Parents buy toy robots as presents for children from three years, and a shop sells them by what they do on the counter. We need a walking toy robot with a gun in one hand and a claw on the other. Switched on, it walks forward over a table or hard floor, swinging its arms and turning its head, with flashing light and sound. It has no remote control. The child can also pose the arms and head, and open the claw to pick up something light.

Children will hold the legs while it walks, twist whatever turns and push on the feet. None of this may damage it. Cells are changed at home by an adult; a child must not be able to reach them, and a cell put in the wrong way round must do no harm.

| Item | Target or limit |
|---|---|
| Yearly volume | 100,000 |
| Height | 250 mm, within 5 mm |
| Width, forearms pointing ahead | 225 mm at most |
| Mass with cells | 600 g at most |
| Walking speed, hard floor | 50 mm/s at least |
| Arm swing and head turn while walking | 10° each way at least |
| Supply | household cells, 6 V, 2.5 W at most |
| Running time on one set | 3 h |
| Claw | opens 12 mm at the tips, holds 10 g |
| Push or pull on one foot, any direction | 70 N without damage |
| Legs held while running | no damage |
| Standards | EN 71-1, EN IEC 62115 |
| Factory cost, without cells and box | 6 euros at most |

**Design reasoning**

**1. What the brief asks of the drive**

At 500 g the robot weighs 5 N. I allow a fifth of that, 1 N, as drag at the feet. With 70 mm from hip to ankle, each hip then needs about 70 mN m. The rough case is the child's 70 N on a foot: 70 × 70 = 4.9 N m at the hip, seventy times as much. The drive must therefore slip, and what cannot slip must be strong.

**2. Shuffling instead of stepping**

Lifting a foot means first bringing the weight over the other. The feet stand 66 mm apart, so the body would have to sway 33 mm. Driven wheels in the feet would need a gear train down each leg. Instead both feet stay on the floor and the legs swing in opposition. Rollers that turn only forward make one foot hold while the other rolls.

- Two opposed cranks, radius 3.5, work in slots 17 above the hips. With the pins level, each leg stands at atan(3.5/17) = 11.6°; it swings to 11.9° at most.
- One crank turn carries the robot 4 × 70 × sin 11.9° = 58 mm.
- A foot fixed to its leg would lift its front roller, 30 ahead of the ankle, by 30 × sin 11.9° = 6 mm. A levelling link beside each leg bar makes a parallelogram that keeps the sole flat.

**3. One motor for legs, arms and head**

Separate motors for arms and head would add gearboxes and wiring, which the cost limit rules out. The width limit also favours a drive inside the torso. The gearbox is 33.2 wide; the leg levers end 22 from the middle and the arm rods 24.3.

- A pin on each lever pushes a rod 38.7 long, which tips the arm's rocker 13° each way.
- A finger on the right rocker turns the neck post about 15° each way.

**4. Gearing, and a clutch for held legs**

A 130-size motor gives about 1 mN m at 7,000 rpm. Four spur stages (28/8, 30/10, 30/10, 40/12) make 105 to 1, hence 67 rpm at the crank.

- Needed: 70 × (3.5/13.5 + 3.5/20.5) = 30 mN m for the legs, and about 20 for arms and head.
- Given: 1 × 105 × 2/3 = 70 mN m. A worm at 35 per cent efficiency would give 37, too little.

The output gear drives the shaft through six ridges with 25° flanks, pressed by 17 N at a mean radius of 6.7. Without friction they slip at 17 × 6.7 × tan 25° = 53 mN m. With friction I estimate 85 greased and 165 dry, both under the motor's stall of about 250.

**5. Where the clutch cannot help**

At the ends of the stride a push on the foot runs straight through the crank's axis. The crank pin then takes 70 × 70/17 = 288 N. It is 6 across with a 2.4 hole, and at its root sees 288 × 1.8/20.7 = 25 MPa, which acetal, yielding near 65, bears. Levers, shanks and cranks are acetal. Both legs turn on one 4 mm spring-steel pin pressed in the gearbox. The torso rests on the gearbox's top by a channel rib, so that the hips stay clear of it.

The levelling link must also stand what the clutch never feels. A forward push of 70 N at the sole puts 70 × 33.5/10.5 = 223 N on it. A push up under the toe, 55 ahead of the ankle, is worse: 70 × 55/10.5 = 367 N. Slanted forward as well, it makes 70 × 64.4/10.5 = 429 N, a sixth more than reckoned below: the link pin then sees 915 MPa, the hip pin about 1,000 and the seat 29.

- **Link.** In plain acetal, 4.8 by 3, it would bow at about 150 N, which is 47 N on the sole or 29 N under the toe. It is therefore 5 by 5, of acetal with 25 per cent glass, and bows at π² × 8,000 × 51/70² = 820 N, even if its eyes lend it no stiffness.
- **Link pin.** It holds the link 13.4 out from the gearbox. At 3 mm it would see 367 × 13.4/2.65 = 1,860 MPa. It is 4 mm thick and sees 367 × 13.4/6.28 = 780 MPa, which hard-drawn spring steel, yielding near 1,200, bears. The hip pin, pulled the other way by 367 − 70 = 297 N, 16.4 out, sees as much.
- **Seats.** Both pins sit 6 deep in each side of the gearbox. The link pin presses the nearer seat with 367 × 43.6/27.2 = 588 N, or 25 MPa. Seats 3 deep would see 46 MPa, at which ABS yields.

**6. Joints that a child may force**

Neck, shoulders and elbows share one friction hub: a flange trapped between two shell halves, and an O-ring squeezed by 0.35. I estimate that it slips at 60 to 95 mN m. An arm of 35 g with its weight 40 out needs 14, so poses hold.

The claw's button has an inverted V that squeezes the jaws' tails and spreads the tips about 15 mm. A 2 N spring shuts them.

**7. Cells, light and sound**

The draw is about 0.4 A, so three hours take 1.2 Ah. AAA cells give some 0.8 Ah at that drain; AA cells give more than 1.5. Four AA cells lie in the back, under a door with a captive screw. Each plus contact lies 0.6 behind shoulders that only a cell's pip can pass, so a reversed cell leaves the circuit open.

- Bought parts: motor, 28 mm speaker, slide switch, three LEDs, O-rings, contacts, plugs and screws. The voice chip, for flashing light and sound, and the fuses belong on the board but aren't in the model yet.
- The motor is to have its own resettable fuse, which trips by 0.5 A; stalled, it draws 0.6 A.
- Motor, lamp and back end in plugs with 2, 3 and 4 ways, so none fits another's socket.
- The visor lamp stands on the neck post, its leads inside. The head can turn right round without twisting them. No wire enters an arm or leg.

**8. Making 100,000 a year**

- **Shells: ABS, injection moulded**, mostly 1.6 thick. Head, upper arms and torso part through the axes of their bearings, so these form as half bores without slides.
- **Gears, levers, links and rollers: acetal, moulded**, running greased on steel or in plastic. The levelling links' acetal has 25 per cent glass. Ball bearings would not fit the cost.
- **Visor, chest windows and gun tip: tinted polycarbonate.** The four windows are one moulding.
- **Shafts and pins: steel wire**, headed or cut. **Pawls: PET film**, die cut.
- Soles, shanks, links, rods, cranks, rollers, jaws and ear caps each serve every place from one mould.

**9. Order of assembly**

1. Load gears and crank shaft in the gearbox; close it; add second crank, motor and cross pins.
2. Close the leg shells round shanks and links, then the feet round their pins; add the soles.
3. Hang legs and arm rods on the gearbox. Four washer-head screws make this one unit.
4. Lay windows, board, chassis, neck post and rockers in the torso's front. Plug in, and close the back.
5. Close the forearms round gun and claw. Put on the front halves of the shoulder armour, close the upper arms round rockers and forearms, then add the armour's back halves.
6. Close the head round the neck post; bond crest and ears.
7. Fit the cells and door, and try it.

**10. Service**

- Cells: one captive screw.
- Rollers and pawls: two screws under each sole, then one on each pawl.
- The crest and ears are bonded over the head's seam, so the visor lamp is not meant to be changed.

**11. Check against the brief**

| Target | Verdict |
|---|---|
| Volume | met in principle: moulded, headed or die-cut parts |
| Height | met: 249.9, and 251.3 as the legs pass, within 245 to 255 |
| Width | met: about 205 of 225 |
| Mass | met by estimate: 512 g of 600; to be weighed |
| Speed | 58 mm × 1.11/s = 64 mm/s, about 58 with the pawls' backlash, at 6 V. At 1.2 V a cell it is 58 × 4.8/6 = 46, under the 50 asked: gear it faster, or ask the buyer whether fresh cells count; to be tested |
| Arm and head movement | met: about 13° and 15°, for 10° |
| 6 V, 2.5 W | 6 × 0.4 = 2.4 W by estimate, with little margin; to be tested |
| 3 h | to be tested |
| Claw | about 15 mm; 2 × 7/33 = 0.4 N at the tips should hold 10 g; to be tested |
| 70 N on a foot | not met yet: link and pins bear a push forward or up, by the sums in section 5, but the leg bar fails sideways and the crank shaft is in doubt (see below); once mended, to be tested, sideways above all |
| Legs held | clutch provided, fuse still to be added to the board; to be tested |
| Standards | to be tested |
| Cost | not costed; parts and work must be priced against the 6 euros; one motor, plain bores and shared mouldings serve it |

Weak spots, of which the first three stay open:

- **Sideways push.** 70 N at the floor puts 70 × 102 = 7,140 N mm on the hip. If the 4 mm pin took all of it, it would see 7,140/6.28 = 1,140 MPa. The acetal leg bar, 11 below the hip, where the lever's post ends, sees 70 × 91/91 = 70 MPa, past its yield. Its flanges must be deeper, there and toward the ankle, and the pin's share worked out.
- **Crank shaft.** At 288 N on the pin, 5.4 outside the bearing's middle, it may see about 260 MPa, with little margin. It needs a harder steel than C10C.
- **Both feet forced the same way.** The clutch feels only the difference. At 35 N a foot, about 0.5 N m passes from crank to crank through the shaft and its flat. Whether the cranks' 5 mm grip holds that is still to be worked out.
- **Floor clearance.** The soles clear the floor by 1.5, so the robot is for hard floors, not carpet.

design.py (build123d, millimetres) builds the pieces and their assembly, and ends with product, the parts list, where each made piece names the folder of its shop programs. Its other words: bodies: what moves as one, the first standing still; joins: how the copies of a body hold; joints: a tree, each at 0 in the pose drawn; loops: pins that close a linkage; couples: gears, screws, belts and cables; followers: pushed along until they touch; rolls: how it runs on the floor; springs: their two ends; cables: drawn only; order: each copy with the way it comes from, and how far; show: about six seconds of the product at work; along: threaded on before the wire is fixed; pushed: stays until it is moved on; bends: pressed aside as the other moves; yearly: how many are made in a year; spec: the ratings, loads, sizes and flows of such a product; drives: what moves each axis; tools: tool points with their payload. Part 1 of 4:

FILE: design.py
"""Walking toy robot, 250 mm: one motor swings its legs and arms and turns its head; one-way rollers make the shuffle a walk."""
import math
from bisect import bisect
from functools import cache
from itertools import accumulate

from build123d import *


# ---------------------------------------------------------------- Sizes. x is the robot's left, y its back, z up.
WALL, RIB = 1.6, 1.3
DRAFT, RIB_DRAFT, BORE_DRAFT, SHOULDER_DRAFT = 1, 0.7, 0.6, 2
BEVEL, LEAD_IN = 0.7, 0.4  # on raised and sunk panels; on the bores and pins of the works
GLUE = 0.08  # the bond line under crest, ears and panes
PLAY, PIN_PLAY, GEAR_PLAY = 0.2, 0.15, 0.12  # on the diameter: in moulded bearings, on steel pins, and where a mesh depends on it. All are greased, but the O-rings are left dry.
SCREW_D, SCREW_L, SHORT_SCREW_L, WASHER_HEAD_D = 2.3, 8, 6, 7
PILOT_D, SCREW_HOLE, POST_D, WELL_D, WELL_WALL = 1.9, 2.6, 4.8, 5, 1.2
SPIGOT_D, SPIGOT, SEAT = 4, 0.8, 2.4  # a post enters the other half, and the screw's head bears, this far beyond the parting

# The friction hub of neck, shoulders and elbows, measured from the face of the shell that closes on it. It slips at 60 to 95 mN m
HUB_FLANGE, HUB_FLANGE_D, HUB_TIP, HUB_TIP_D, HUB_RIBS = (2, 3.6), 12.4, (6.2, 9.6), 8.8, [(4.1, 5.4), (7.8, 9.1)]
RING_BORE, RING_CORD, RING_SQUEEZE, RING_AT = 8, 2, 0.35, 4.8

# Axes
LEG, LEG_X, ANKLE_Z, HIP_Y = 70, 33, 33.5, 4  # hip to ankle; the seam of leg and foot
CRANK_UP, CRANK_R = 17, 3.5
LINK = (-12, -6)  # the levelling link's pins, from hip and ankle (y, z)
STRIDE = math.degrees(math.atan(CRANK_R / CRANK_UP))  # the left leg stands this far forward, the right one back
HIP_Z = ANKLE_Z + LEG * math.cos(math.radians(STRIDE))
SHOULDER_X, SHOULDER_Z, ARM_SLANT = 60, 176, 15
ELBOW_OUT, ELBOW_DOWN = 9.5, 37  # the swivel's seam, in the slanted arm
ARM_SET = {1: -7, -1: 15}  # how far each arm is lowered: 1 left, -1 right
ELBOW_SET, HEAD_SET = {1: 7, -1: 29}, 10  # how far each forearm is turned in, and the head to its left
ARM_RANGE, ELBOW_RANGE = {1: [-53, 67], -1: [-75, 6]}, {1: [-227, 36], -1: [-256, 6]}  # from there, by hand, until the arm meets armour, leg or back

# Skins, as rows: station, the two edges in the parting plane, the two depths, fullness. Their sizes from front to back
HEAD = [(191, -23, 23, -24.5, 24.5, 2.4), (218.5, -23, 23, -24.5, 24.5, 2.5), (243.5, -23, 23, -24.5, 24.5, 2.4)]
HEAD_DOMES, CHIN_Z = (26, 23.5), 194
TORSO = [(83.3, -20, 20, -19.5, 19.5, 3), (96, -24, 24, -22.5, 22, 3), (109, -28, 28, -24.5, 23, 2.8), (115, -27.6, 27.6, -25.5, 24, 2.8), (121, -29.5, 29.5, -27.5, 26, 3),
         (129, -31.3, 31.3, -30, 28.5, 3.2), (144, -34.2, 34.2, -32, 32.5, (3.3, 4)), (153, -36.6, 36.6, -33, 35.5, (3.4, 4)), (165, -39.2, 39.2, -33, 41, (3.5, 4)),
         (176, -39, 39, -32, 38.5, (3.5, 4)), (183, -38.1, 38.1, -30.5, 33.5, 3.5), (188, -35.8, 35.8, -28.5, 28.3, 3.5), (193, -30, 30, -23.5, 21, 3.4)]
TORSO_TOP = 191.5
ARMOUR = [(30, 153, 187.5, -15, 15, 2.3), (36, 151.5, 193.3, -20, 20, 2.3), (42, 150, 198, -23, 23, 2.3), (50, 148.3, 201, -25.5, 25.5, 2.3), (60, 146.5, 203, -26.5, 26.5, 2.3),
          (70, 145.5, 204, -26, 26, 2.3), (80, 145, 204.3, -25, 25, 2.3)]
UPPER_ARM = [(-2.5, -4, 24.5, -14.5, 14.5, 2.1), (12, -5.5, 26.2, -15, 15, 2.2), (22, -5, 26.2, -14.6, 14.6, 2.2), (30, -3.6, 23.6, -13.3, 13.3, 2.1), (37, -2.7, 21.7, -12.2, 12.2, 2), (41, -2.4, 21.4, -12, 12, 2)]
BALL_R, BALL_FLAT = 18, 14.7
BEND_R, BEND_DOWN, ELBOW_R = 16, 3, 12.2
FOREARM_Z, BARREL_END = -BEND_DOWN - BEND_R, 31.5
CUFF = [(-60, -31, -7, -7, 10.5, (3.4, 2.4)), (-48, -32, -5.8, -10.5, 13.6, (3.3, 2.3)), (-30, -33.3, -3.8, -14.3, 16, (2.9, 2.2)), (-9, -33, -5, -14, 15, (2.3, 2.1))]
FIST = [(-33.5, 43, 65, -11.5, 5.5, 3), (-19, 40, 67, -14.5, 7.2, 3), (-4.5, 41, 66.5, -15, 8, 3)]
FINGER_PITCH, FINGER_GROOVE = 7.25, 1.3
THUMB = [(y, -17.5, -5.5, -19.5, 8, 4) for y in (-61, -50, -38)]
LEG_ROWS = [(-61, -15, 22, -12.5, 10.5, 2.8), (-50, -21, 25, -13.5, 12, 2.7), (-38, -22, 27.5, -14, 12.7, 2.6), (-25, -18, 28, -13.5, 12.5, 2.6), (-14, -13, 25.5, -10.6, 10.7, 2.6),
            (-5, -10.5, 23.5, -7.5, 8.7, 2.7), (2, -8.8, 21.3, -5.3, 7.3, 2.7), (11, -7, 19.5, -4.1, 6.3, 2.6)]
LEG_END = [(-40, -58), (-19.5, -58), (-14, -60.4), (13, -60.4), (18.5, -58), (40, -58)]  # notched over the instep
CALF = [(-61, -11, 14, -18.5, 5, 2.4), (-48, -16.5, 16, -21, 5, 2.4), (-18, -14, 15, -20, 5, 2.3)]
FOOT = [(5, -32, 54, -25, 25, 4.2), (12, -32.5, 55, -25.6, 25.6, 4.2), (19, -32, 54, -25.5, 25.5, 4), (25, -30.5, 51, -24.3, 24.3, 3.6), (30, -28, 45, -21.5, 21.5, 3.2),
        (34, -25, 35, -17.3, 17.3, 2.8), (38, -22.5, 24, -13.6, 13.6, 2.6), (43, -21.5, 20, -12.6, 12.6, 2.6)]
FOOT_Z = (8.4, 39.8)
INSTEP = [(24, 49, 17.8), (42, 29.5, 5.8)]  # height, reach ahead, half width

# Head
VISOR, VISOR_BACK = [(17.3, 208.3, 3), (18.4, 231, 3)], 10.5
EAR_Z, EAR_R, EAR_X = 217.5, 14, 15.4  # the dome's centre and radius
CREST_FOOT, CREST_SLOPE = -22, 0.73  # where its forehead begins, and how far that leans back for each mm
CREST_Z, CREST = 233.5, [(-23, -7.6, 7.6, -1, 13.5, 1.6), (-12, -8.8, 8.8, -1, 15.6, 1.6), (-4, -9.4, 9.4, -1, 16.4, 1.7), (6, -8.2, 8.2, -1, 14.8, 2), (13, -7, 7, -1, 11.6, 2.2), (19, -6, 6, -1, 7.6, 2.3)]
PEG_D = 3.6  # pegs that locate crest and ears
HEAD_SCREWS = [(-10, 201.6), (10, 201.6)]
NECK_D, NECK_BORE, NECK_Z, MAST_D, COLLAR_Z = 8, 3.9, (187.5, 215), 6.8, 193.6  # the post, which ends in the visor lamp's mast
LAMP_Z, LAMP_PLATE, LAMP_WINDOW = 219.6, 1.2, (209, 213)  # the lamp faces the middle of the visor; half its plate's thickness; where its leads enter the mast
FORK_R, FORK_GAP, PRONG_D, FINGER_R, FINGER_D = 6.6, 4.5, 3, 8, 4  # the neck's fork and the rocker's finger in it

# Torso
LOWER_WINDOW = [(5, 163.2, 0.8), (33.6, 163.5, 0.8), (34.6, 173.4, 0.8), (8, 173.2, 0.8)]
UPPER_WINDOW = [(15.5, 178.7, 0.8), (31.4, 178.9, 0.8), (30.5, 187.4, 0.8), (15.6, 187.4, 0.8)]
WINDOW_BACKS = (27.5, 21)  # how far ahead of the seam the lower and the upper panes end
CHEST_PLATE = [(8, 139.5), (12.8, 139.5, 1.6), (16.2, 144.8, 1.6), (20.9, 144.8, 1.6), (24, 140.3, 1.6), (28.6, 140.6, 1.6), (29.4, 146.9, 1.6), (44, 146.9), (44, 152.2), (8, 152.2)]
BELT_Z, BELT_PROUD = (115.3, 126.7), 1.7
PELVIS_ROUND = (18.5, 102)
TORSO_SCREWS = [(s * x, z) for s in (1, -1) for x, z in ((33, 157.5), (26.4, 122.3), (13, 88.4))]
HIP_GAP = (89.4, 108.7, 12, 12.4)  # the opening for the hip: from z to z, ahead, behind
SEAT_RIB = (-13.5, -7, 4.2)  # the channel by which the torso rests on the gearbox: from x to x, high
BAY_X, BAY_Z, BAY_Y = 28, (127, 186), (20.6, 36.8)  # takes four IEC LR6 (AA) cells, 14.5 x 50.5 at most
CELL_D, CELL_L, CELL_PITCH = 14.3, 50.3, 14.7
CELL_Y = BAY_Y[0] + CELL_D / 2
CELL_Z = [sum(BAY_Z) / 2 + (k - 1.5) * CELL_PITCH for k in range(4)]
CELL_WAYS = (1, -1, 1, -1)  # the side on which each cell has its minus end
DOOR_SCREW, TONGUE = (9.5, 122), (6, BAY_Y[1] - 2.7, BAY_Y[1] - 1.4)  # the door's tongue: half width, from y to y
DOOR_SCREW_L, DOOR_SCREW_NECK = 10, (1.7, 4.4)  # a captive screw: its plain neck, across and long, turns in a hole that its thread cannot fall through
SWITCH_AT, SWITCH, SWITCH_TRAVEL, SWITCH_LEVER = (-9.5, 122.2), (10.6, 5.6, 5), 2.5, (3, 8)
SWITCH_PLATE, SWITCH_HOLES, SWITCH_PINS, SWITCH_POST, SWITCH_SCREW = (19.6, 0.4), 15, 3, 4.4, (2, 5)  # its ears are screwed to two posts of this height
SPEAKER_Z, SPEAKER_Y = 103.5, 24.4
SPEAKER_D = 28  # outside diameter
SPEAKER_H = 5  # depth over all
SPEAKER_RIM = 2  # width of the gasket on the rim
SPEAKER_RIM_H = 0.6  # gasket thickness
SPEAKER_TRAY = 2.6  # basket depth, rim to floor
SPEAKER_FLOOR = 22  # diameter of the basket's floor
SPEAKER_CUP = 13.5  # magnet cup diameter
SPEAKER_VENT = 2.2  # vents in the floor
BOARD_Y, BOARD_Z, BOARD, BOARD_HOLES = -25.6, 161.5, (50, 25, 1.2), [(-12, -8.5), (12, -8.5)]
BOARD_CORNER, BOARD_HOLE_D = 2, 2.7
CHEST_LEDS, LED_PITCH, PLUG_Y, PLUG_PITCH = [(-21, 6.8), (21, 6.8)], 2.54, 8.5, 2  # on the board
PLUGS = {"Harness": (0, 4), "Motor": (11, 2), "Lamp": (-11, 3)}  # place on the board and ways: no plug fits another's socket
LEAD_D, CLIP_PITCH, CLIP_H = 1, 2.36, 2.1  # the leads are pushed between the teeth of combs
DUCT_COMBS, TAB_CLIPS, FENCE = (131, 162), [(-21, 134), (-21, 181.5)], (17, 166.5, 178.5, 12)  # behind the gearbox; beside the end contacts; round the slack: x, from z to z, ahead

# Cell contacts, measured from the bay's end wall. The plus button lies 0.6 behind two shoulders, which only a cell's pip can pass, so a reversed cell leaves the circuit open
PLATE, PLATE_AT, PLATE_H, BRIDGE_L, BUTTON_AT, SHOULDER_AT = 0.4, 0.62, 12, 27, 1.7, (1.05, 2.35)
PIP_GAP, COIL_GAP, COIL_D, COIL_FREE, TAB = 6.2, 8.4, (7.6, 4), 8, (3.8, 2.2, 7.2)  # the solder tab: place, width, length
COIL_L = 2 * BAY_X - BUTTON_AT - CELL_L - PLATE_AT - PLATE
BRIDGES = [(CELL_WAYS[k], sum(CELL_Z[k:k + 2]) / 2) for k in range(3)]  # wall and height; each has its spring below and its button above
END_CONTACTS = [(-1, CELL_Z[0]), (-1, CELL_Z[3])]  # plus, minus

# Shoulders and arms
STUB_D, STUB_BORE, STUB_LUG = 8, 4.4, (3, 6.4)  # the rocker's stub, and the lug by which the torso's back keeps it in: long, high
COLLAR_X, COLLAR_HALF, COLLAR_GROOVE = (36.2, 45), 6, (40.6, 42.4)  # the torso's shoulder bearing, which also keys the armour
ARMOUR_SCREWS = [(44.2, 192.9), (44, 157.4)]
ARMOUR_BOSS, ARMOUR_BOSS_D, ARMOUR_STUDS, ARMOUR_STUD_D = (47.7, 183.6), 13, [(62.6, 187.7), (58, 175.6), (52.2, 161.6)], 5
ARMOUR_FLASH = [(40, 198), (51, 198.6, 8), (57.3, 195.6), (59.1, 210), (40, 210)]
ARM_SCREW, ELBOW_SCREW = (1.5, 0), (ELBOW_OUT, -21.5)
SWIVEL_D, SWIVEL_BORE = 9, 2.4  # the elbow's spigot
SWIVEL_RIB_Y, SWIVEL_RIB_DEEP = 3.4, 11  # two ribs carry its root to the forearm's walls
GUN_ARM_SCREW, GRIP_SCREW = (-24, -19), (-51, -24)  # from the palm's side
GRIP_Y, GRIP_HALF = (-57.5, -44.5), 3.1
GUN_Z, MUZZLE_Y, GUN_TIP_D, GUN_TIP_L = 19, -80, 10.4, 13
CLAW_ARM_SCREWS = [(-3, -11.5), (-12, FOREARM_Z)]
JAW_PIVOT_Y, JAW_HALF, JAW_KNUCKLE = -39, 11.6, 7
JAW_SLOTS, JAW_SLOT_PITCH, JAW_SLOT_W, JAW_SLOT_DEEP = [(-15.8, -6.6), (-37, -19.8)], 6.3, 3.9, 1.3  # from y to y, on its flank and its face
JAW_OUTSIDE = [(6.4, 3), (12, 2.7), (19.2, -5), (19.2, -17.5), (0.15, -33.5)]
JAW_INSIDE = [(0.15, -29.6), (15.2, -16.4, 9), (15.2, -7, 5), (10.4, -3.4), (6.4, -3.2)]
TAIL_X, TAIL_HALF, TAIL_L, CLAW_SPRING_Y = (4, 6), 2.5, 15.5, 7
JAW_HEEL = (10, 5.45)  # its corner meets the forearm when the jaw is wide open
JAW_PIN_L, JAW_PIN_KNURL = 19, 2  # the knurl bites in the upper cheek
BUTTON_Y, BUTTON, BUTTON_TRAVEL, BUTTON_SHOULDER = -26, 4, 3, 7.8

# Legs and feet
KNEE, KNEE_SIZE, KNEE_PROUD = (-30, -30.5), (23, 37), 0.9  # seen from the side
KNEE_RIBS, KNEE_RIB_H = [(11, -24), (5.5, -21.8), (0, -21), (-5.5, -21.8), (-11, -24)], 4  # height over its middle, and the y at which each ends
LEG_SCREWS, SHANK_PEG = [(-19.3, -52.5), (10.8, -22)], (0, -37)
LEVER_SCREW, LEVER_TAB = (0, -8.6), 3.2  # the lever is screwed to a post on the shank, through a tab of this half width
SHANK_FLANGE, SHANK_DEPTH = (3.9, 6), [(-1.5, 3.4), (-13, 6), (-34, 6), (-58, 4), (-71, 4)]  # the I section: from y to y, and half its depth down the leg
LEG_WINDOW = [(6.4, 6.4, 5), (-8, 6.4, 3), (-17.3, 0, 3), (-17.3, -12.6, 4), (6.4, -12.6, 4)]
FOOT_SCREWS = [(-43.2, 25.5), (20, 21.5)]
TOE_PRONGS, TOE_PRONG_H, TOE_HALF, TOE_PROUD = [(12.8, 11.4), (16.6, 18), (12.7, 24.4)], 3.6, 9.3, 1.2  # half width and height of each
COMB, COMB_W = [(-30, 19), (-16, 20.5), (-2, 22), (12, 23)], 6  # place and height of the sole's prongs
SOLE = [(1.5, -31.2, 53.2, -24.2, 24.2, 4.2), (5.5, -31.8, 54, -24.9, 24.9, 4.2), (FOOT_Z[0], -32.2, 54.5, -25.3, 25.3, 4.2)]
SOLE_SCREWS, SOLE_BOSS_Z = [(-20.3, -11), (20.3, -11)], 8.75
ROLLER_Y, TYRE_BORE, TYRE_CORD, TYRE_X, ROLLER_HALF = (-30, 22), 10, 2, 7.2, 9  # the heel roller lets it stand on 11 degrees
TYRE_FREE_BORE = 9.5  # the O-ring as bought; it grips its seat by being stretched, and is drawn so
ROLLER_Z = TYRE_BORE / 2 + TYRE_CORD
RATCHET_TEETH, RATCHET_R, RATCHET_HALF, RATCHET_SET = 16, (5.75, 6.4), 1.5, 15
PAWL, PAWL_HOLE, PAWL_SCREW_Y, PAWL_Z = (9.6, 0.3), 2.6, -11, 12.35  # width and thickness; its screw ahead of the axle; it lies 0.2 into the ratchet, and so presses
PAWL_WINDOW, PAWL_PLAY = 4.8, 0.1  # two cheeks keep it square, with this play a side; it strays 0.6 at most, and the window leaves 0.9

# Works
MODULE, PROFILE_SHIFT, BACKLASH = 0.5, 0.4, 0.08
TEETH = [(8, 28), (10, 30), (10, 30), (12, 40)]  # pinion and wheel of each stage, from the motor on: 105 to 1
STAGE_ANGLES = [50, 120, 50, 120]  # from each wheel to its pinion
WHEEL_X, PINION_END_X = [(-14.2, -11.7), (-11.2, -8.7), (-8, -5.2), (-4.6, -1.1)], [-10, -8.1, -4.9, -0.8]
CASE_HALF, CASE_SPLIT, CASE_WALL, CASE_Y, CASE_Z, CASE_STEP_Z = 16.6, -6.6, 1.4, (-14, 16.6), (92.4, 164), 145.2
CASE_SCREWS, CASE_TOP_SCREW = [(-6.9, 108.5), (9.4, 104.5)], (-10.6, 160.6)
MOTOR_X, MOTOR_D, MOTOR_FLATS, MOTOR_L, MOTOR_BOSS = -5, 20.1, 15.1, 25, 6.1
SHAFT_D, SHAFTS = 2, [(-17.2, 11), (-15.7, 19), (-15.7, 19)]  # where each gear's shaft begins, and its length
PIN_D, PIN_CHAMFER, FOOT_PIN_L = 3, 0.3, 24
HIP_PIN_D, HIP_PIN_L, LINK_PIN_L, HIP_PIN_GRIP, HIP_PIN_SEAT = 4, 77, 73, 0.04, 6  # both are equally thick, sit this deep in each side of the gearbox, are pressed in the tub, and end at the leg shells; a leg finds the longer one first, then the shorter, then the crank's
CRANK_SHAFT_D, CRANK_SHAFT_L, CRANK_FLAT, CRANK_KNURL = 4, 34, 1.3, 4.5  # one flat, this far from the axis, runs its whole length
CRANK_HUB_D, CRANK_PIN_D, CRANK_X = 8.4, 6, (12, 16.9, 18.7, 22.2)  # the crank's hub, disc and pin
CLUTCH_D, CLUTCH_T, CLUTCH_TEETH, CLUTCH_RIDGE, CLUTCH_FLANK, CLUTCH_LIFT = 17, 2, 6, 0.7, 25, 1.4
CLUTCH_TRACK, CLUTCH_DOGS, DOG = (5.2, 8.2), 3, (6.2, 8.2, 1.8)  # the ridges' radii; the ring's dogs, which slide in the carrier: radii and half width
LEVER_X, LEVER_PIN, LEVER_HALF, LEVER_TOP = (19, 22), (-13.5, 35.5), 7.5, 28.8
SQUARE, SHANK_HALF, SHANK_WAIST, ANKLE_HALF = 9, 1.5, -8, 6
KEEPER_UP, KEEPER_D = 31, 4.4  # a post on each side of the gearbox; the head of its screw laps over the lever's top
LINK_X, LINK_BAR, ROD_X, ROD_L, ROD_W, EYE_D = -5.5, 5, (22.3, 24.3), 38.7, 3, 7
ROD_PIVOT_D, ROD_PIN = 4.6, 3.2  # the rod is screwed on the lever's pivot; the rocker's pin stands this far through it, and ends so near the fence that the eye stays on
ROCKER_X, ROCKER_NOSE, FINGER_LEAN = (25.1, 28), 11, 6

# ---------------------------------------------------------------- Drafted solids
FRONT, SIDE, TOP = Plane.XZ, Plane.YZ, Plane.XY  # sketch planes: (x, z) drawn ahead, (y, z) drawn to the left, (x, y) drawn up
UPRIGHT = Plane((0, 0, 0), x_dir=(0, 0, 1), z_dir=(0, -1, 0))  # for rows up z, parted front from back
PROFILE = Plane((0, 0, 0), x_dir=(0, 0, 1), z_dir=(1, 0, 0))  # for rows up z, parted left from right
CUT, KEEP = Mode.SUBTRACT, Mode.INTERSECT
OVERRUN = 0.3


def tan(degrees):
    return math.tan(math.radians(degrees))


def polar(radius, degrees, centre=(0, 0)):
    return centre[0] + radius * math.cos(math.radians(degrees)), centre[1] + radius * math.sin(math.radians(degrees))


def rect(u0, u1, v0, v1, r=0):
    return [(u0, v0, r), (u1, v0, r), (u1, v1, r), (u0, v1, r)]


def flipped(points):
    return [(-p[0], *p[1:]) for p in reversed(points)]


def even_sided(half):
    """A symmetric outline from its half."""
    return [*half, *flipped([p for p in half if p[0]])]


def pair(*outlines):
    return [o for points in outlines for o in (points, flipped(points))]


def contour(points, grow=0.0):
    """A closed wire through corners (u, v) or (u, v, radius), moved outward by grow."""
    at = [Vector(p[0], p[1]) for p in points]
    turn = math.copysign(1, sum(a.cross(b).Z for a, b in zip(at, at[1:] + at[:1])))
    corners = []
    for k, p in enumerate(at):
        a, b = (p - at[k - 1]).normalized(), (at[(k + 1) % len(at)] - p).normalized()
        p += Vector(a.Y + b.Y, -a.X - b.X) * (turn * grow / (1 + a.dot(b)))
        if len(points[k]) < 3 or not points[k][2]:
            corners.append((p,))
            continue
        r = max(points[k][2] + grow * math.copysign(1, turn * a.cross(b).Z), 0.1)
        half = math.acos(a.dot(b)) / 2
        corners.append((p - a * r * math.tan(half), p + (b - a).normalized() * r * (1 / math.cos(half) - 1), p + b * r * math.tan(half)))
    edges = []
    for this, following in zip(corners, corners[1:] + corners[:1]):
        if len(this) > 1:
            edges.append(Edge.make_three_point_arc(*this))
        edges.append(Edge.make_line(this[-1], following[0]))
    return Wire(edges)


def prism(at, points, start, end, draft=DRAFT, grow=0.0):
    """The outline drawn from start to end along the plane's normal; it narrows on the way, or widens if draft is negative."""
    first = at.offset(start) * contour(points, grow)
    if not draft:
        return Solid.extrude(Face(first), at.z_dir * (end - start))
    return Solid.make_loft([first, at.offset(end) * contour(points, grow - abs(end - start) * tan(draft))], ruled=True)


def peg(at, centre, d, start, end, draft=RIB_DRAFT):
    """A round prism, d across at its start."""
    base = Plane(at.from_local_coords((*centre, start)), x_dir=at.x_dir.rotate(Axis((0, 0, 0), at.z_dir), 37), z_dir=at.z_dir * math.copysign(1, end - start))
    high = abs(end - start)
    return Solid.make_cone(d / 2, d / 2 - high * tan(draft), high, base) if draft else Solid.make_cylinder(d / 2, high, base)


def oval(at, centre, wide, high, start, end, draft=DRAFT, flare=0.0):
    """An elliptic prism; its upper side flares out by this much more."""
    (u, v), less = centre, abs(end - start) * tan(draft)
    return Solid.make_loft([at * Pos(u, v + up, w) * Wire([Edge.make_ellipse(wide / 2 - d, high / 2 - d + up)]) for w, d, up in ((start, 0, 0), (end, less, flare / 2))], ruled=True)


def turned(at, profile, centre=(0, 0)):
    """A profile of (radius, height) corners, revolved about the plane's normal through centre."""
    return at * Pos(*centre) * Solid.revolve(Face(Plane.XZ * contour(profile)), 360, Axis.Z)


def stepped(at, steps, centre=(0, 0)):
    """A shaft or bore from (diameter, from, to) steps. Its shoulders are slightly conical, so that a mould parted along its axis lets go."""
    radii = [0, *(d / 2 for d, _, _ in steps), 0]
    heights = [steps[0][1], *(s[2] for s in steps)]
    profile = []
    for a, b, h in zip(radii, radii[1:], heights):
        lean = abs(b - a) * tan(SHOULDER_DRAFT)
        profile += [(a, h - lean * (a > b)), (b, h + lean * (b > a))]
    return turned(at, profile, centre)


def waisted(at, centre, d, waist, reach=25):
    """A through bore, cored from both ends; it is narrowest where the two pins meet."""
    return turned(at, [(0, waist - reach), (d / 2 + reach * tan(BORE_DRAFT), waist - reach), (d / 2, waist), (d / 2 + reach * tan(BORE_DRAFT), waist + reach), (0, waist + reach)], centre)


def lead_in(at, centre, d, mouth, way, size=LEAD_IN):
    """The chamfer at the mouth of a bore that opens toward way."""
    deep, over = mouth - way * (size + 0.1), mouth + way * 0.1
    return turned(at, [(0, deep), (d / 2 - 0.1, deep), (d / 2 + size + 0.1, over), (0, over)], centre)


def funnel(at, points, mouth, way):
    """The same for an opening of any outline."""
    return prism(at, points, mouth + way * 0.1, mouth - way * (LEAD_IN + 0.1), 45, LEAD_IN + 0.1)


def nosed(at, centre, d, start, end, draft=BORE_DRAFT):
    """A pin, d across at its start, with a chamfer on its end."""
    shoulder = end - math.copysign(LEAD_IN, end - start)
    r = d / 2 - abs(shoulder - start) * tan(draft)
    return turned(at, [(0, start), (d / 2, start), (r, shoulder), (r - LEAD_IN, end), (0, end)], centre)


def pin_seat(at, centre, d, floor, mouth):
    """A blind hole that closes on its pin toward the floor, with a chamfer at its mouth."""
    way = math.copysign(1, mouth - floor)
    return peg(at, centre, d - 0.03, floor, mouth + way * 0.1, -BORE_DRAFT) + lead_in(at, centre, d, mouth, way, PIN_CHAMFER)


def comb(lanes):
    """From where to where each tooth stands, so that a lead just fits in each of these lanes."""
    return [(u + LEAD_D / 2 + 0.03, u + CLIP_PITCH - LEAD_D / 2 - 0.03) for u in (lanes[0] - CLIP_PITCH, *lanes)]


def trim(at, points, side, wall=0.0):
    """What is cut from a half shell along an outline; the cut face has draft."""
    return prism(at, points, -side, 45 * side, -DRAFT, wall - tan(DRAFT))


def half_of(solid, at, side, wall=0.0):
    """One side of a solid; a room reaches a little past the parting."""
    return solid & prism(at, rect(-300, 300, -300, 300), -side * OVERRUN * bool(wall), 300 * side, 0)


# ---------------------------------------------------------------- Sculpted solids
def section(x, y0, y1, z0, z1, n, mid, slope, side, tilt):
    """The outline across X at x: y0 to y1 wide at height mid, z0 to z1 high. n: 2 an ellipse, 3 full, 6 nearly square.
    Both halves lean in from mid by slope, the draft; tilt leans the section itself, which gives an end face its draft."""
    y, half, edges = (y0 + y1) / 2, (y1 - y0) / 2, []
    for high, power in zip((z1 - mid, z0 - mid), n):
        lean, shear = min(slope * abs(high), 0.6 * half), tilt * high
        turns = [k * math.pi / 200 for k in range(201)]
        rise = [abs(math.sin(t)) ** (2 / power) if 0 < k < 200 else 0 for k, t in enumerate(turns)]
        fine = [(x + tilt * mid + shear * r, y + (half - lean * r) * math.copysign(abs(math.cos(t)) ** (2 / power), math.cos(t)), mid + high * r) for t, r in zip(turns, rise)]
        run = [0, *accumulate(math.dist(a, b) for a, b in zip(fine, fine[1:]))]
        spots = [(bisect(run, s := run[-1] * k / 12) - 1, s) for k in range(1, 12)]
        points = [Vector(fine[0]), *(Vector(fine[i]) + (Vector(fine[i + 1]) - Vector(fine[i])) * ((s - run[i]) / (run[i + 1] - run[i])) for i, s in spots), Vector(fine[-1])]
        ways = [Vector(way * shear, -lean, way * high).normalized() * (run[-1] / 12) for way in (1, -1)]
        edges.append(Edge.make_spline(points, ways, parameters=list(range(13)), scale=False))
    return Wire([edges[side < 0], Edge.make_line((x + tilt * mid, y0, mid), (x + tilt * mid, y1, mid))] if side else edges)


def rounded(s, depth, how):
    """Rows that close the end s over depth: a "dome", or "flat" with an edge of that radius."""
    x, y0, y1, z0, z1, n = s
    y, out = (y0 + y1) / 2, []
    for f in (0.12, 0.2, 0.3, 0.4, 0.5, 0.6, 0.7, 0.8, 0.87, 0.93, 0.97, 0.99, 1):
        size, edge = (f, 0) if how == "dome" else (1, abs(depth) * (1 - f))
        out.append((x + depth * (1 - math.sqrt(1 - f * f)), y + (y0 - y) * size + edge, y + (y1 - y) * size - edge, z0 * size + edge, z1 * size - edge, n))
    return out


def even(rows, count):
    """Rows at even steps, on curves that pass through the given ones and never overshoot them."""
    flat = [(*r[:5], *(r[5] if isinstance(r[5], tuple) else (r[5], r[5]))) for r in rows]
    steps = [math.hypot(b[0] - a[0], max(abs(v - u) for u, v in zip(a[1:5], b[1:5]))) for a, b in zip(flat, flat[1:])]
    rates = [[(v - u) / h for u, v in zip(a, b)] for a, b, h in zip(flat, flat[1:], steps)]
    slopes = [rates[0], *([2 * p * q / (p + q) if p * q > 0 else 0 for p, q in zip(a, b)] for a, b in zip(rates, rates[1:])), rates[-1]]
    out = []
    for i in range(count):
        s, k = i * sum(steps) / (count - 1), 0
        while k < len(steps) - 1 and s > steps[k]:
            s, k = s - steps[k], k + 1
        t, h = s / steps[k], steps[k]
        r = [(1 + 2 * t) * (1 - t) ** 2 * a + t * (1 - t) ** 2 * h * p + t * t * (3 - 2 * t) * b + t * t * (t - 1) * h * q for a, b, p, q in zip(flat[k], flat[k + 1], slopes[k], slopes[k + 1])]
        out.append((*r[:5], (r[5], r[6])))
    return out


def body(rows, at, side=0, wall=0.0, start=None, end=None, count=20):
    """A smooth solid along X through rows (x, y0, y1, z0, z1, n), parted at z = 0; side 1 or -1 gives one half.
    start, end: (depth, "dome" or "flat") closes that end; None cuts it square, to be trimmed.
    With wall: the room inside, which runs past the parting. A negative wall gives a skin that much further out."""
    if wall:
        near = lambda k: (rows[max(k - 1, 0)], rows[min(k + 1, len(rows) - 1)])
        level = lambda k: (k == 0 and start or k == len(rows) - 1 and end)
        slope = lambda k, i: 0 if level(k) else (near(k)[1][i] - near(k)[0][i]) / (near(k)[1][0] - near(k)[0][0])
        rows = [(r[0], *(r[i] + wall * math.hypot(1, slope(k, i)) * (1 if i % 2 else -1) for i in range(1, 5)), r[5]) for k, r in enumerate(rows)]
    for way, how in ((1, start), (-1, end)):
        first, rest = (rows[0], rows[1:]) if way > 0 else (rows[-1], rows[-2::-1])
        first = (first[0] + way * wall * bool(how), *first[1:])
        rows = [*(rounded(first, way * max(how[0] - wall, 1), how[1]) if how else [first]), *rest][::way]
    rows, wires = even(rows, count), []
    for k, r in enumerate(rows):
        a, b = rows[max(k - 1, 0)], rows[min(k + 1, count - 1)]
        steep = min(math.hypot(1, max(abs(b[1] - a[1]), abs(b[2] - a[2])) / (b[0] - a[0])), 4)
        tilt = sum(way * max(1 - abs(r[0] - last[0]) / 12, 0) ** 2 for way, last, how in ((1, rows[0], start), (-1, rows[-1], end)) if how and how[1] == "flat")
        wires.append(at * section(*r, -side * OVERRUN * bool(wall), tan(1.5) * steep, side, side * tilt * tan(DRAFT)))
    return Solid.make_loft(wires)


def union(first, *others):
    return first.fuse(*others) if others else first


def bevelled(patch, side, edge, across="Y"):
    """The patch with the rim of its foremost (1) or hindmost (-1) face broken, except along the seam, which lies across this axis."""
    if not edge:
        return patch
    face = min(patch.faces(), key=lambda f: side * f.normal_at().Y)
    return patch.chamfer(edge, None, face.edges().filter_by(lambda e: abs(getattr(e @ 0.5, across)) > 0.5))


def relief(skin, *prisms, edge=0.0, side=1, across="Y"):
    """The patches of a skin that these prisms pick out."""
    return [bevelled(s, side, edge, across) for p in prisms for s in (skin & p).solids()]


def recess(skin, *prisms, edge=0.0):
    """What these prisms take away above a skin."""
    return [bevelled(s, -1, edge) for p in prisms for s in (p - skin).solids()]


def mirrored(part):
    with BuildPart() as other:
        add(part.mirror(Plane.YZ))
    return other.part


# ---------------------------------------------------------------- Screw bosses. Two halves meet on the plane `at`; the screws come from the side `way`.
def bosses(at, centres, way, side, reach=45, inset=0.0):
    """On the screws' side, tubes round the sunk heads; on the other, the posts that they bite into."""
    if side == way:
        return [peg(at, c, WELL_D + 2 * (WELL_WALL - inset), way * 2.5 * inset, way * reach, -RIB_DRAFT) for c in centres]
    return [peg(at, c, POST_D, 0, side * reach, -RIB_DRAFT) for c in centres]


def spigots(at, centres, way, side):
    """Each post ends in a spigot that locates it in the other half."""
    return [peg(at, c, SPIGOT_D, side * 0.3, way * (SPIGOT - 0.1), 6) for c in centres if side != way]


def screw_holes(at, centres, way, side, reach=45, depth=7):
    socket, hole, head, pilot = SPIGOT_D / 2 + 0.05, SCREW_HOLE / 2, WELL_D / 2, PILOT_D / 2
    if side == way:
        profile = [(0, -0.2), (socket + 0.3, -0.2), (socket, 0.3), (socket, SPIGOT), (hole, SPIGOT), (hole, SEAT), (head, SEAT), (head + reach * tan(BORE_DRAFT), reach), (0, reach)]
    else:
        profile = [(0, SPIGOT), (pilot + 0.2, SPIGOT), (pilot, SPIGOT - 0.4), (pilot - depth * tan(BORE_DRAFT), -depth), (0, -depth)]
    return [turned(at, [(r, way * w) for r, w in profile], c) for c in centres]


def rib(points, side, start=0.0, reach=45, at=FRONT):
    """A rib that runs from start to the shell's wall, thickening on its way."""
    return prism(at, points, side * start, side * reach, -RIB_DRAFT)


# ---------------------------------------------------------------- Friction hubs, along the plane's normal
def hub_steps(d, start, face):
    """Journal, flange, the O-ring's groove and a second journal."""
    (low, high), (groove, tip) = ([face + v for v in span] for span in (HUB_FLANGE, HUB_TIP))
    return [(d, start, low), (HUB_FLANGE_D, low, high), (RING_BORE, high, groove), (HUB_TIP_D, groove, tip)]


def hub_bores(at, d, face):
    """Through the shell's wall, the rib that squeezes the O-ring, and the rib that bears the tip."""
    sizes = d + PLAY, RING_BORE + 2 * (RING_CORD - RING_SQUEEZE), HUB_TIP_D + PLAY
    return [peg(at, (0, 0), size, face + low - 0.8, face + high + 0.8, 0) for size, (low, high) in zip(sizes, [(0, WALL), *HUB_RIBS])]


# ---------------------------------------------------------------- Skins. side 1 is the front or outer half, -1 the back or inner; wall gives the room inside.
ARM = Location((0, 0, 0), (0, -ARM_SLANT, 0))
ARM_FRONT = Plane(ARM * FRONT.location)
ARM_DOWN = Plane(ARM * Plane((0, 0, 0), x_dir=(0, 0, -1), z_dir=(0, -1, 0)).location)
ARMOUR_MOUTH = [(77.5, 207), (69.5, 189), (64.5, 171.5), (53.5, 145), (53.5, 138), (95, 138), (95, 207)]
ARMOUR_ROOT = [(20, 138), (35.5, 138), (37.3, 150), (39.6, 161), (39.8, 173), (38.6, 182), (36.8, 188), (33.6, 191.6), (33.6, 207), (20, 207)]
CALF_PAD, CALF_PAD_SIZE, CALF_PAD_TILT = (15.6, 4, -44), (21, 26), 7
HIP_DISC, HIP_DISC_D, HIP_DISC_TILT = (10.4, -6.5, -3.5), 12.5, -12


def pad_plane(centre, tilt):
    return Plane(Location(centre, (0, tilt, 0)) * SIDE.location)


@cache
def head_loft(side, wall=0.0):
    return body(HEAD, UPRIGHT, side, wall, (HEAD_DOMES[0], "dome"), (HEAD_DOMES[1], "dome"))


@cache
def head_skin(side, wall=0.0):
    return head_loft(side, wall) - trim(FRONT, rect(-30, 30, 180, CHIN_Z), side, wall)


@cache
def torso_skin(side, wall=0.0):
    return body(TORSO, UPRIGHT, side, wall, (3, "flat"), count=36) - trim(FRONT, rect(-50, 50, TORSO_TOP, 200), side, max(wall, -1.4))


@cache
def armour_loft(side, wall=0.0):
    return body(ARMOUR, FRONT, side, wall, count=12)


@cache
def arm_loft(side, wall=0.0):
    return body(UPPER_ARM, ARM_DOWN, side, wall, (10.5, "dome"), count=16)


@cache
def arm_skin(side, wall=0.0):
    ball = FRONT * Pos(0, 0, -side * 0.5) * Rot(0, 0, 110) * Solid.make_sphere(BALL_R - wall)
    ends = trim(FRONT, rect(-40, -BALL_FLAT, -30, 30), side, wall), trim(ARM_FRONT, rect(-20, 40, -60, -ELBOW_DOWN), side, wall)
    return (arm_loft(side, wall) + half_of(ball, FRONT, side, wall)).cut(*ends)


def elbow(wall):
    """The bent tube that both forearms begin with."""
    ring = Face(Wire.make_circle(ELBOW_R - wall, Plane((0, 0, -BEND_DOWN), x_dir=(0, -1, 0))))
    return Solid.revolve(ring, -90, Axis((0, -BEND_R, -BEND_DOWN), (1, 0, 0))) + Solid.extrude(ring, (0, 0, BEND_DOWN + 2))


def below_seam(solid, side, wall):
    return half_of(solid, SIDE, side, wall) - trim(SIDE, rect(-20, 20, -0.15, 10), side, wall)


@cache
def claw_arm_skin(side, wall=0.0):
    r, front = ELBOW_R - wall, BARREL_END - wall
    barrel = Solid.revolve(Face(SIDE * contour([(-BEND_R, FOREARM_Z), (-BEND_R, FOREARM_Z + r), (-23, FOREARM_Z + r + 0.8, 20), (-front, FOREARM_Z + r, 4 - wall), (-front + 0.6, FOREARM_Z)])), 360, Axis((0, 0, FOREARM_Z), (0, 1, 0)))
    return below_seam(elbow(wall) + barrel, side, wall)


def finger_rows():
    """The fist's rows, drawn in between the fingers."""
    low, middle, high = FIST
    rows = []
    for k in (0, *range(2, 15), 16):
        z = low[0] + k * FINGER_PITCH / 4
        a, b = (low, middle) if z < middle[0] else (middle, high)
        row = [p + (q - p) * (z - a[0]) / (b[0] - a[0]) for p, q in zip(a, b)]
        dip = FINGER_GROOVE * (1, 0.15, 0, 0.15)[k % 4] * (0 < k < 16)
        rows.append((z, row[1], row[2] - dip, row[3] + dip, row[4] - dip / 3, row[5]))
    return rows


@cache
def gun_arm_skin(side, wall=0.0):
    cuff = body(CUFF, SIDE, side, wall, (3, "flat"), (13, "dome"), count=18)
    fist = body(FIST, PROFILE, side, wall and wall + 0.8, (3, "flat"), (3, "flat")) if wall else body(finger_rows(), PROFILE, side, 0, (3, "flat"), (3, "flat"), count=44)
    thumb = [body(THUMB, SIDE, side, wall, (5, "dome"), (9, "dome"), count=14)] if side < 0 else []
    return union(below_seam(elbow(wall), side, wall), cuff) + union(fist, *thumb)


@cache
def leg_loft(side, wall=0.0):
    return body(LEG_ROWS, PROFILE, side, wall, None, (6, "dome"), count=22)


def leg_cut(side):
    return trim(SIDE, [*LEG_END, (40, -80), (-40, -80)], side)


@cache
def leg_skin(side, wall=0.0):
    if side < 0:
        return leg_loft(side, wall) + body(CALF, PROFILE, side, wall, None, (24, "dome"), count=14)
    wide, high = CALF_PAD_SIZE
    calf = oval(pad_plane(CALF_PAD, CALF_PAD_TILT), (0, 0.8 * wall), wide + 5 - 2 * wall, high + 5 - 3.6 * wall, -wall, -13, -8, 10 - wall / 2)
    hip = peg(pad_plane(HIP_DISC, HIP_DISC_TILT), (0, 0), HIP_DISC_D + 5 - 2 * wall, -wall, -5, -18)
    return leg_loft(side, wall) + calf + hip


@cache
def foot_loft(side, wall=0.0):
    return body(FOOT, PROFILE, side, wall, count=14)


def instep(rows, wall):
    """A faceted block over the toes, slightly pointed for draft."""
    return Solid.make_loft([TOP.offset(z) * contour(even_sided([(0, -ahead - w * tan(3)), (w, -ahead, 2.5), (w, -12)]), -wall * 1.25) for z, ahead, w in rows], ruled=True)


@cache
def foot_skin(side, wall=0.0):
    return (foot_loft(side, wall) + half_of(instep(INSTEP, wall), SIDE, side, wall)) - trim(SIDE, rect(-60, 40, FOOT_Z[1], 60), side, wall)


# ---------------------------------------------------------------- Head
def visor_opening(grow=0.0, start=1):
    return prism(FRONT, even_sided(VISOR), start, 28, DRAFT, grow + (18 - start) * tan(DRAFT))


def head_seam_holes():
    """Half holes in the seam: the neck, and the pegs of crest and ears."""
    ears = [peg(SIDE, (0, EAR_Z), PEG_D + 0.1, s * 19, s * 25, 0) for s in (1, -1)]
    return [*hub_bores(TOP, NECK_D, CHIN_Z), peg(TOP, (0, 0), PEG_D + 0.1, 239, 245, 0), *ears]


@cache
def head_half(side):
    with BuildPart() as room:
        add(head_skin(side, WALL))
        add([*bosses(FRONT, HEAD_SCREWS, -1, side), *(rib(rect(-25, 25, CHIN_Z + low, CHIN_Z + high), side) for low, high in HUB_RIBS)], mode=CUT)
    with BuildPart() as shell:
        add(head_skin(side))
        if side > 0:
            add(relief(head_loft(1, -0.7), prism(FRONT, rect(-7.9, 7.9, 197.3, 205.1, 1.4), 9, 27), edge=0.5))  # mouth
            add(recess(head_loft(1, -0.2), *(prism(FRONT, rect(-5.8, 5.8, z, z + 1.1), 9, 27, -DRAFT) for z in (198.7, 200.7, 202.7)), edge=0.4), mode=CUT)
        add(room.part, mode=CUT)
        if side > 0:
            add(spigots(FRONT, HEAD_SCREWS, -1, side))
            add(visor_opening(), mode=CUT)
        add([*screw_holes(FRONT, HEAD_SCREWS, -1, side), *head_seam_holes()], mode=CUT)
    return shell.part


def make_head_front():
    return head_half(1)


def make_head_back():
    return head_half(-1)


def visor_room(depth, rim):
    """The hollow behind the pane, between two side rims."""
    (x0, z0, _), (x1, z1, _) = VISOR
    return head_loft(1, depth) & prism(FRONT, even_sided([(x0 - rim - 0.3, z0 - 7), (x1 - rim + 0.3, z1 + 7)]), 6, 28, DRAFT, 0.2)


def make_visor():
    """Its inner face is spark-textured, which spreads the light and hides the lamp."""
    with BuildPart() as visor:
        add(head_loft(1, 0.1) & visor_opening(-0.1, VISOR_BACK))
        add(visor_room(2.2, 1.4), mode=CUT)
        tabs = [prism(FRONT, rect(-7, 7, *z, 0.8), VISOR_BACK, 27) for z in ((205.8, 209.8), (229.5, 233.3))]
        add([t - head_loft(1, 3) for t in relief(head_loft(1, WALL + GLUE), *tabs)])
    return visor.part


def forehead(z):
    return CREST_FOOT + (z - CREST_Z) * CREST_SLOPE


def crest_body(wall=0.0):
    ridge = body(CREST, Plane((0, 0, CREST_Z), x_dir=(0, 1, 0), z_dir=(0, 0, 1)), 1, wall, count=10)
    ends = [(-30, 230), (forehead(230), 230), (forehead(251), 251), (-30, 251)], [(17, 230), (30, 230), (30, 251), (16.4, 251)]
    return ridge.cut(*(prism(SIDE, end, -20, 20, 0, wall) for end in ends))


def make_crest():
    with BuildPart() as crest:
        add(crest_body())
        add([prism(TOP, rect(-w, w, forehead(z - 1.3), forehead(z) + 0.6), z - 1.6, z) for w, z in ((5.2, 236.4), (4.4, 238.5), (3.5, 240.6), (2.5, 242.7))])  # ribs on the forehead
        add(crest_body(1.4), mode=CUT)
        add(head_loft(0, -GLUE), mode=CUT)
        add(peg(TOP, (0, 0), PEG_D, 248.8, 241.6, 0.6))
    return crest.part


def ear_dome(r):
    return Pos(EAR_X, 0, EAR_Z) * Rot(0, 90, 0) * Rot(0, 0, 37) * Solid.make_sphere(r, angle1=0)


def make_ear_cap():
    with BuildPart() as ear:
        add(ear_dome(EAR_R))
        add(ear_dome(EAR_R + 0.4) & peg(SIDE, (0, EAR_Z), 17, 22, 31, 8))
        add(ear_dome(EAR_R - WALL), mode=CUT)
        add(head_loft(0, -GLUE), mode=CUT)
        add(peg(SIDE, (0, EAR_Z), PEG_D, EAR_X + EAR_R - 1, 21.2, 0.6))
    return ear.part


def neck_bore():
    """The way for the lamp's leads."""
    return peg(TOP, (0, 0), NECK_BORE, LAMP_WINDOW[1], NECK_Z[0] - 1, -BORE_DRAFT)


def make_neck_post():
    """It carries the lamp, so that a child can turn the head right round without twisting the wires."""
    (low, high), prong = NECK_Z, (FORK_GAP + PRONG_D) / 2
    with BuildPart() as post:
        add(stepped(TOP, [(13, low, low + 2), *hub_steps(NECK_D, low + 2, CHIN_Z), (MAST_D, CHIN_Z + HUB_TIP[1], high)]))
        add([prism(FRONT, rect(-FORK_R - 2.2, 0, low + 0.1, low + 1.8), 0, s * (prong + 2)) for s in (1, -1)])
        add([peg(TOP, (-FORK_R, s * prong), PRONG_D + 0.1, low + 1, SHOULDER_Z + FINGER_R - 2.2) for s in (1, -1)])  # fork
        add([prism(FRONT, rect(-3.1, 3.1, high - 1.5, LAMP_Z + 3.2, 1.4), 0, s * LAMP_PLATE) for s in (1, -1)])
        add([neck_bore(), prism(FRONT, rect(-1.3, 1.3, LAMP_WINDOW[0], LAMP_WINDOW[1] - 0.2), 0, -5, -2), peg(FRONT, (0, LAMP_Z), 3.05, -2, 2, 0)], mode=CUT)
    return post.part


# ---------------------------------------------------------------- Torso
BAY = rect(-BAY_X, BAY_X, *BAY_Z, 1)
SWITCH_BOX = rect(-22.4, 22.4, 116.2, 128, 2.5)
BOARD_SCREWS = [(x, BOARD_Z + z) for x, z in BOARD_HOLES]


def ahead(points, draft=DRAFT, grow=0.0, start=8):
    """A prism that picks this outline out of the torso's front, true to size at about the skin."""
    return prism(FRONT, points, start, 47, draft, grow + (30 - start) * tan(draft))


def chest_openings(grow=0.0, starts=(18, 15)):
    return [ahead(w, DRAFT, grow, start) for window, start in zip((LOWER_WINDOW, UPPER_WINDOW), starts) for w in pair(window)]


def shoulder_collar(side, s):
    (x0, x1), (_, groove), h = COLLAR_X, COLLAR_GROOVE, COLLAR_HALF
    outline = [(x0 + 1.5, -h), (groove + 0.15, -h), (groove + 0.15, -h - 2.4), (x1, -h - 2.4), (x1, h + 2.4), (groove + 0.15, h + 2.4), (groove + 0.15, h), (x0 + 1.5, h)]
    return prism(FRONT, [(s * x, SHOULDER_Z + z) for x, z in outline], 0, side * h)


def torso_seam_holes(side):
    """Openings in the seam: neck, shoulders and hips."""
    low, high, front, back = HIP_GAP
    shoulders = [peg(SIDE, (0, SHOULDER_Z), STUB_D + PLAY, s * 34, s * (COLLAR_X[1] + 1), 0) for s in (1, -1)]
    hips = [prism(FRONT, rect(s * 17.1, s * 31, low, high), -side, side * (front if side > 0 else back)) for s in (1, -1)]
    return [peg(TOP, (0, 0), NECK_D + PLAY, 188, COLLAR_Z + 1, 0), *shoulders, *hips]


def torso_ribs(side):
    """Ribs that seat the gearbox, guide the leg levers and back the shoulder bearings. The torso rests on the gearbox's top by a channel rib, clear of the hips."""
    face, flank, (bottom, top) = abs(CASE_Y[side < 0]), CASE_HALF + 0.1, CASE_Z
    t, tie, (screw_x, screw_z) = RIB, 1.2 if side > 0 else 2.2, TORSO_SCREWS[0]
    ribs = [(rect(COLLAR_X[0], 42, SHOULDER_Z - 5.5, SHOULDER_Z + 5.5), 0), (rect(LEVER_X[1] + 0.35, 31, HIP_GAP[1] + 0.3, HIP_GAP[1] + 1.9), 0), (rect(10, 10 + t, 136, 143), face),
            (rect(screw_x + 1.5, 39, screw_z - tie, screw_z + tie), 0)]
    if side > 0:
        ribs += [(rect(10, 10 + t, 94, 112), face), (rect(3, 8, bottom - 0.2 - t, bottom - 0.2), 3), (rect(11.8, 14.2, 83, 87), 0), (rect(flank, flank + t, 109.5, 115), face - 3)]
    else:
        ribs += [(rect(flank, flank + t, 137, 143), face - 3)]
    ribs = [(o, start) for outline, start in ribs for o in pair(outline)]
    if side < 0:
        end, (x0, x1, high) = MOTOR_X + MOTOR_L + 0.25, SEAT_RIB
        channel = [(x0, 0), (x1, 0), (x1, high), (x1 - t, high), (x1 - t, t), (x0 + t, t), (x0 + t, high), (x0, high)]
        ribs += [([(x, top + 0.06 + z) for x, z in channel], 9), (rect(end, end + t, 157, 161), 1.5)]
    return [rib(outline, side, start) for outline, start in ribs]


def torso_outside(side):
    """What both halves carry: belt, neck collar, shoulder bumps and shoulder bearings."""
    belt = relief(torso_skin(side, -BELT_PROUD), prism(FRONT, rect(-45, 45, *BELT_Z), 0, side * 40, 0.7), edge=BEVEL, side=side)
    neck = half_of(turned(TOP, [(0, 190.6), (10, 190.6), (9, COLLAR_Z - 0.3), (0, COLLAR_Z + 0.2)]), FRONT, side)
    bumps = [half_of(Pos(s * 22.5, 0, 179.7) * Rot(90, 0, 0) * Solid.make_sphere(14), FRONT, side) & prism(TOP, rect(-40, 40, -20, 20), 190.5, 200, 0) for s in (1, -1)]
    return [*belt, neck, *bumps, *(shoulder_collar(side, s) for s in (1, -1))]

def make_torso_front():
    skin = lambda proud: torso_skin(1, -proud)
    x, z = PELVIS_ROUND
    with BuildPart() as room:
        add(torso_skin(1, WALL))
        add([*bosses(FRONT, TORSO_SCREWS, -1, 1), *torso_ribs(1), *bosses(FRONT.offset(-BOARD_Y), BOARD_SCREWS, -1, 1, 20)], mode=CUT)
    with BuildPart() as shell:
        add(torso_skin(1))
        add(torso_outside(1))
        add(relief(skin(1), *(prism(FRONT, o, 0, 45, 0.6) for o in pair(CHEST_PLATE)), edge=0.6))  # their stepped edge overhangs the belly
        frames = pair([(2.6, 160.8, 1.4), (35.9, 161, 2.4), (36.9, 175.4, 2.4), (6.3, 175.3, 1.4)], [(13, 176.5, 1.6), (33.6, 176.5, 1.6), (32.3, 189, 1.6), (13.3, 189, 1.6)])
        collar = even_sided([(8.6, 175.7), (10.7, 183), (10.7, 190)])
        apron = even_sided([(11.9, 88.1, 1.2), (9.9, 92, 3), (9.9, 103.5, 6), (19.3, 115.6)])
        rounds = [peg(FRONT, (s * x, z), 10.8, 8, 30, DRAFT) for s in (1, -1)]
        add(relief(skin(1.2), *(ahead(o) for o in (*frames, collar, apron)), *rounds, edge=BEVEL))
        sternum = even_sided([(6.4, 125), (8.7, 134, 20), (8.7, 160.3)])
        add(relief(skin(1.65), ahead(sternum), edge=BEVEL + 0.2))
        add(relief(skin(2.4), *(oval(FRONT, (s * 18.9, 152), 18.6, 9.6, 20, 45) for s in (1, -1)), edge=1.5))
        add(Solid.make_loft([FRONT.offset(w) * contour(even_sided(o)) for w, o in ((38, [(2, 159.8), (7, 176.4)]), (43.6, [(0.3, 168), (1, 171.5)]))], ruled=True))  # emblem
        buckle, shield = [(14.1, 114.8), (14.1, 126.3), (10.4, 128.9)], [(8.9, 107.7, 1.2), (11.2, 114.4)]
        add(relief(skin(2.4), *(ahead(even_sided(o)) for o in (buckle, shield)), edge=BEVEL))
        fleur = [(12.5, 96.3), (16, 95.4, 3), (19.9, 96.6), (19, 94.2), (16.6, 93, 1.5), (15.8, 89), (12.6, 89.8), (13.6, 93, 3)]
        add(relief(skin(0.7), *(ahead(o, start=4) for o in pair(fleur)), edge=0.5))
        panels = [rect(-5.3, 5.3, 149, 158.9), even_sided([(6.6, 176.9), (7.2, 180.8), (6, 181.8)]), even_sided([(6.4, 184.4), (8.2, 188.6)]), rect(-4.7, 4.7, 91.6, 95.2),
                  *(rect(-5.6, 5.6, v, v + 1.7) for v in (97.4, 100.8, 104.2))]
        add(recess(skin(0.55), *(ahead(o, -DRAFT, 0, 15) for o in panels), edge=0.55), mode=CUT)
        spokes = [[polar(r, a + d, (s * x, z)) for r, d in ((2, -20), (3.7, -22), (3.7, 22), (2, 20))] for s in (1, -1) for a in range(30, 390, 60)]
        add(recess(skin(0.55), *(prism(FRONT, o, 12, 30, 0) for o in spokes), edge=0.4), mode=CUT)
        slots = [rect(-9.7, 9.7, 123, 125.8), rect(-9.7, 9.7, 117.4, 120.2), *pair(rect(15.4, 26, 117.6, 123.6))]
        add(recess(skin(1.1), *(ahead(o, -DRAFT, 0, 12) for o in slots), edge=0.5), mode=CUT)
        add(room.part, mode=CUT)
        add(spigots(FRONT, TORSO_SCREWS, -1, 1))
        add([*screw_holes(FRONT, TORSO_SCREWS, -1, 1, depth=9), *screw_holes(FRONT.offset(-BOARD_Y), BOARD_SCREWS, -1, 1, depth=6), *torso_seam_holes(1), *chest_openings()], mode=CUT)
    return shell.part


def plate_pocket(s, z, long):
    """The slot behind the shoulders; a contact's barbed ends bite in it."""
    return prism(FRONT, rect(s * (BAY_X - SHOULDER_AT[0]), s * (BAY_X - 0.01), z - long / 2 + 0.03, z + long / 2 - 0.03), PLATE_H / 2 - CELL_Y, -BAY_Y[1], -BORE_DRAFT)


def tab_slots():
    place, wide, _ = TAB
    return [prism(FRONT, rect(s * (BAY_X - SHOULDER_AT[0] + 0.02), s * (BAY_X - 0.03), z + place - wide / 2 - 0.2, z + place + wide / 2 + 0.2), WALL + 0.2 - BAY_Y[0], PLATE_H / 2 - CELL_Y - 0.2, 0) for s, z in END_CONTACTS]


def bay_end(s):
    """The shoulders at one end of the bay: a narrow gap for each pip, and a wide one for each spring."""
    floor, top, (low, high) = BAY_Y[0], CELL_Y + PLATE_H / 2, BAY_Z
    block = prism(FRONT, rect(s * (BAY_X - SHOULDER_AT[1]), s * (BAY_X + 0.5), low - 0.5, high + 0.5), 0.3 - floor, -top, BORE_DRAFT)
    halves = [(COIL_GAP if way == s else PIP_GAP) / 2 for way in CELL_WAYS]
    gaps = [prism(FRONT, rect(s * (BAY_X - 4), s * (BAY_X - 0.5), z - half, z + half), half - CELL_Y, -top - 1, -BORE_DRAFT) for z, half in zip(CELL_Z, halves)]
    return block.cut(*gaps)


def plate_pads():
    """Each contact bears on a pad, right behind its button or spring."""
    return [prism(FRONT, rect(s * (BAY_X - PLATE_AT), s * (BAY_X + 0.5), z - 1.8, z + 1.8), PLATE_H / 2 - CELL_Y + 0.2, -CELL_Y - 3, BORE_DRAFT) for s in (1, -1) for z in CELL_Z]


def lead_combs():
    """Combs on the underside of the bay's floor. The gearbox covers those of the duct."""
    teeth = [rect(a, b, z - 1.5, z + 1.5) for z in DUCT_COMBS for a, b in comb([-CLIP_PITCH, 0, CLIP_PITCH])]
    teeth += [rect(x - 1.5, x + 1.5, a, b) for x, z in TAB_CLIPS for a, b in comb([z])]
    return [rib(tooth, -1, BAY_Y[0] - WALL - CLIP_H, BAY_Y[0]) for tooth in teeth]


def fences():
    """They keep the slack of the leads from the arm rods."""
    x, low, high, reach = FENCE
    return [rib(o, -1, -reach, BAY_Y[0] - WALL + 0.3) for o in pair(rect(x, x + 1.1, low, high))]


SWITCH_SCREWS = [(SWITCH_AT[0] + s * SWITCH_HOLES / 2, SWITCH_AT[1]) for s in (1, -1)]
SWITCH_Y = BAY_Y[1] - WALL - SWITCH_POST


def switch_box(wall=0.0):
    return prism(FRONT, SWITCH_BOX, wall - BAY_Y[1], -14, -DRAFT, -wall)


def tongue_slot(past=0.0):
    half, y0, y1 = TONGUE
    return prism(TOP, rect(-half - 0.3, half + 0.3, y0 - 0.1, y1 + 0.1), BAY_Z[1] - 1, BAY_Z[1] + 4 + past, -DRAFT)
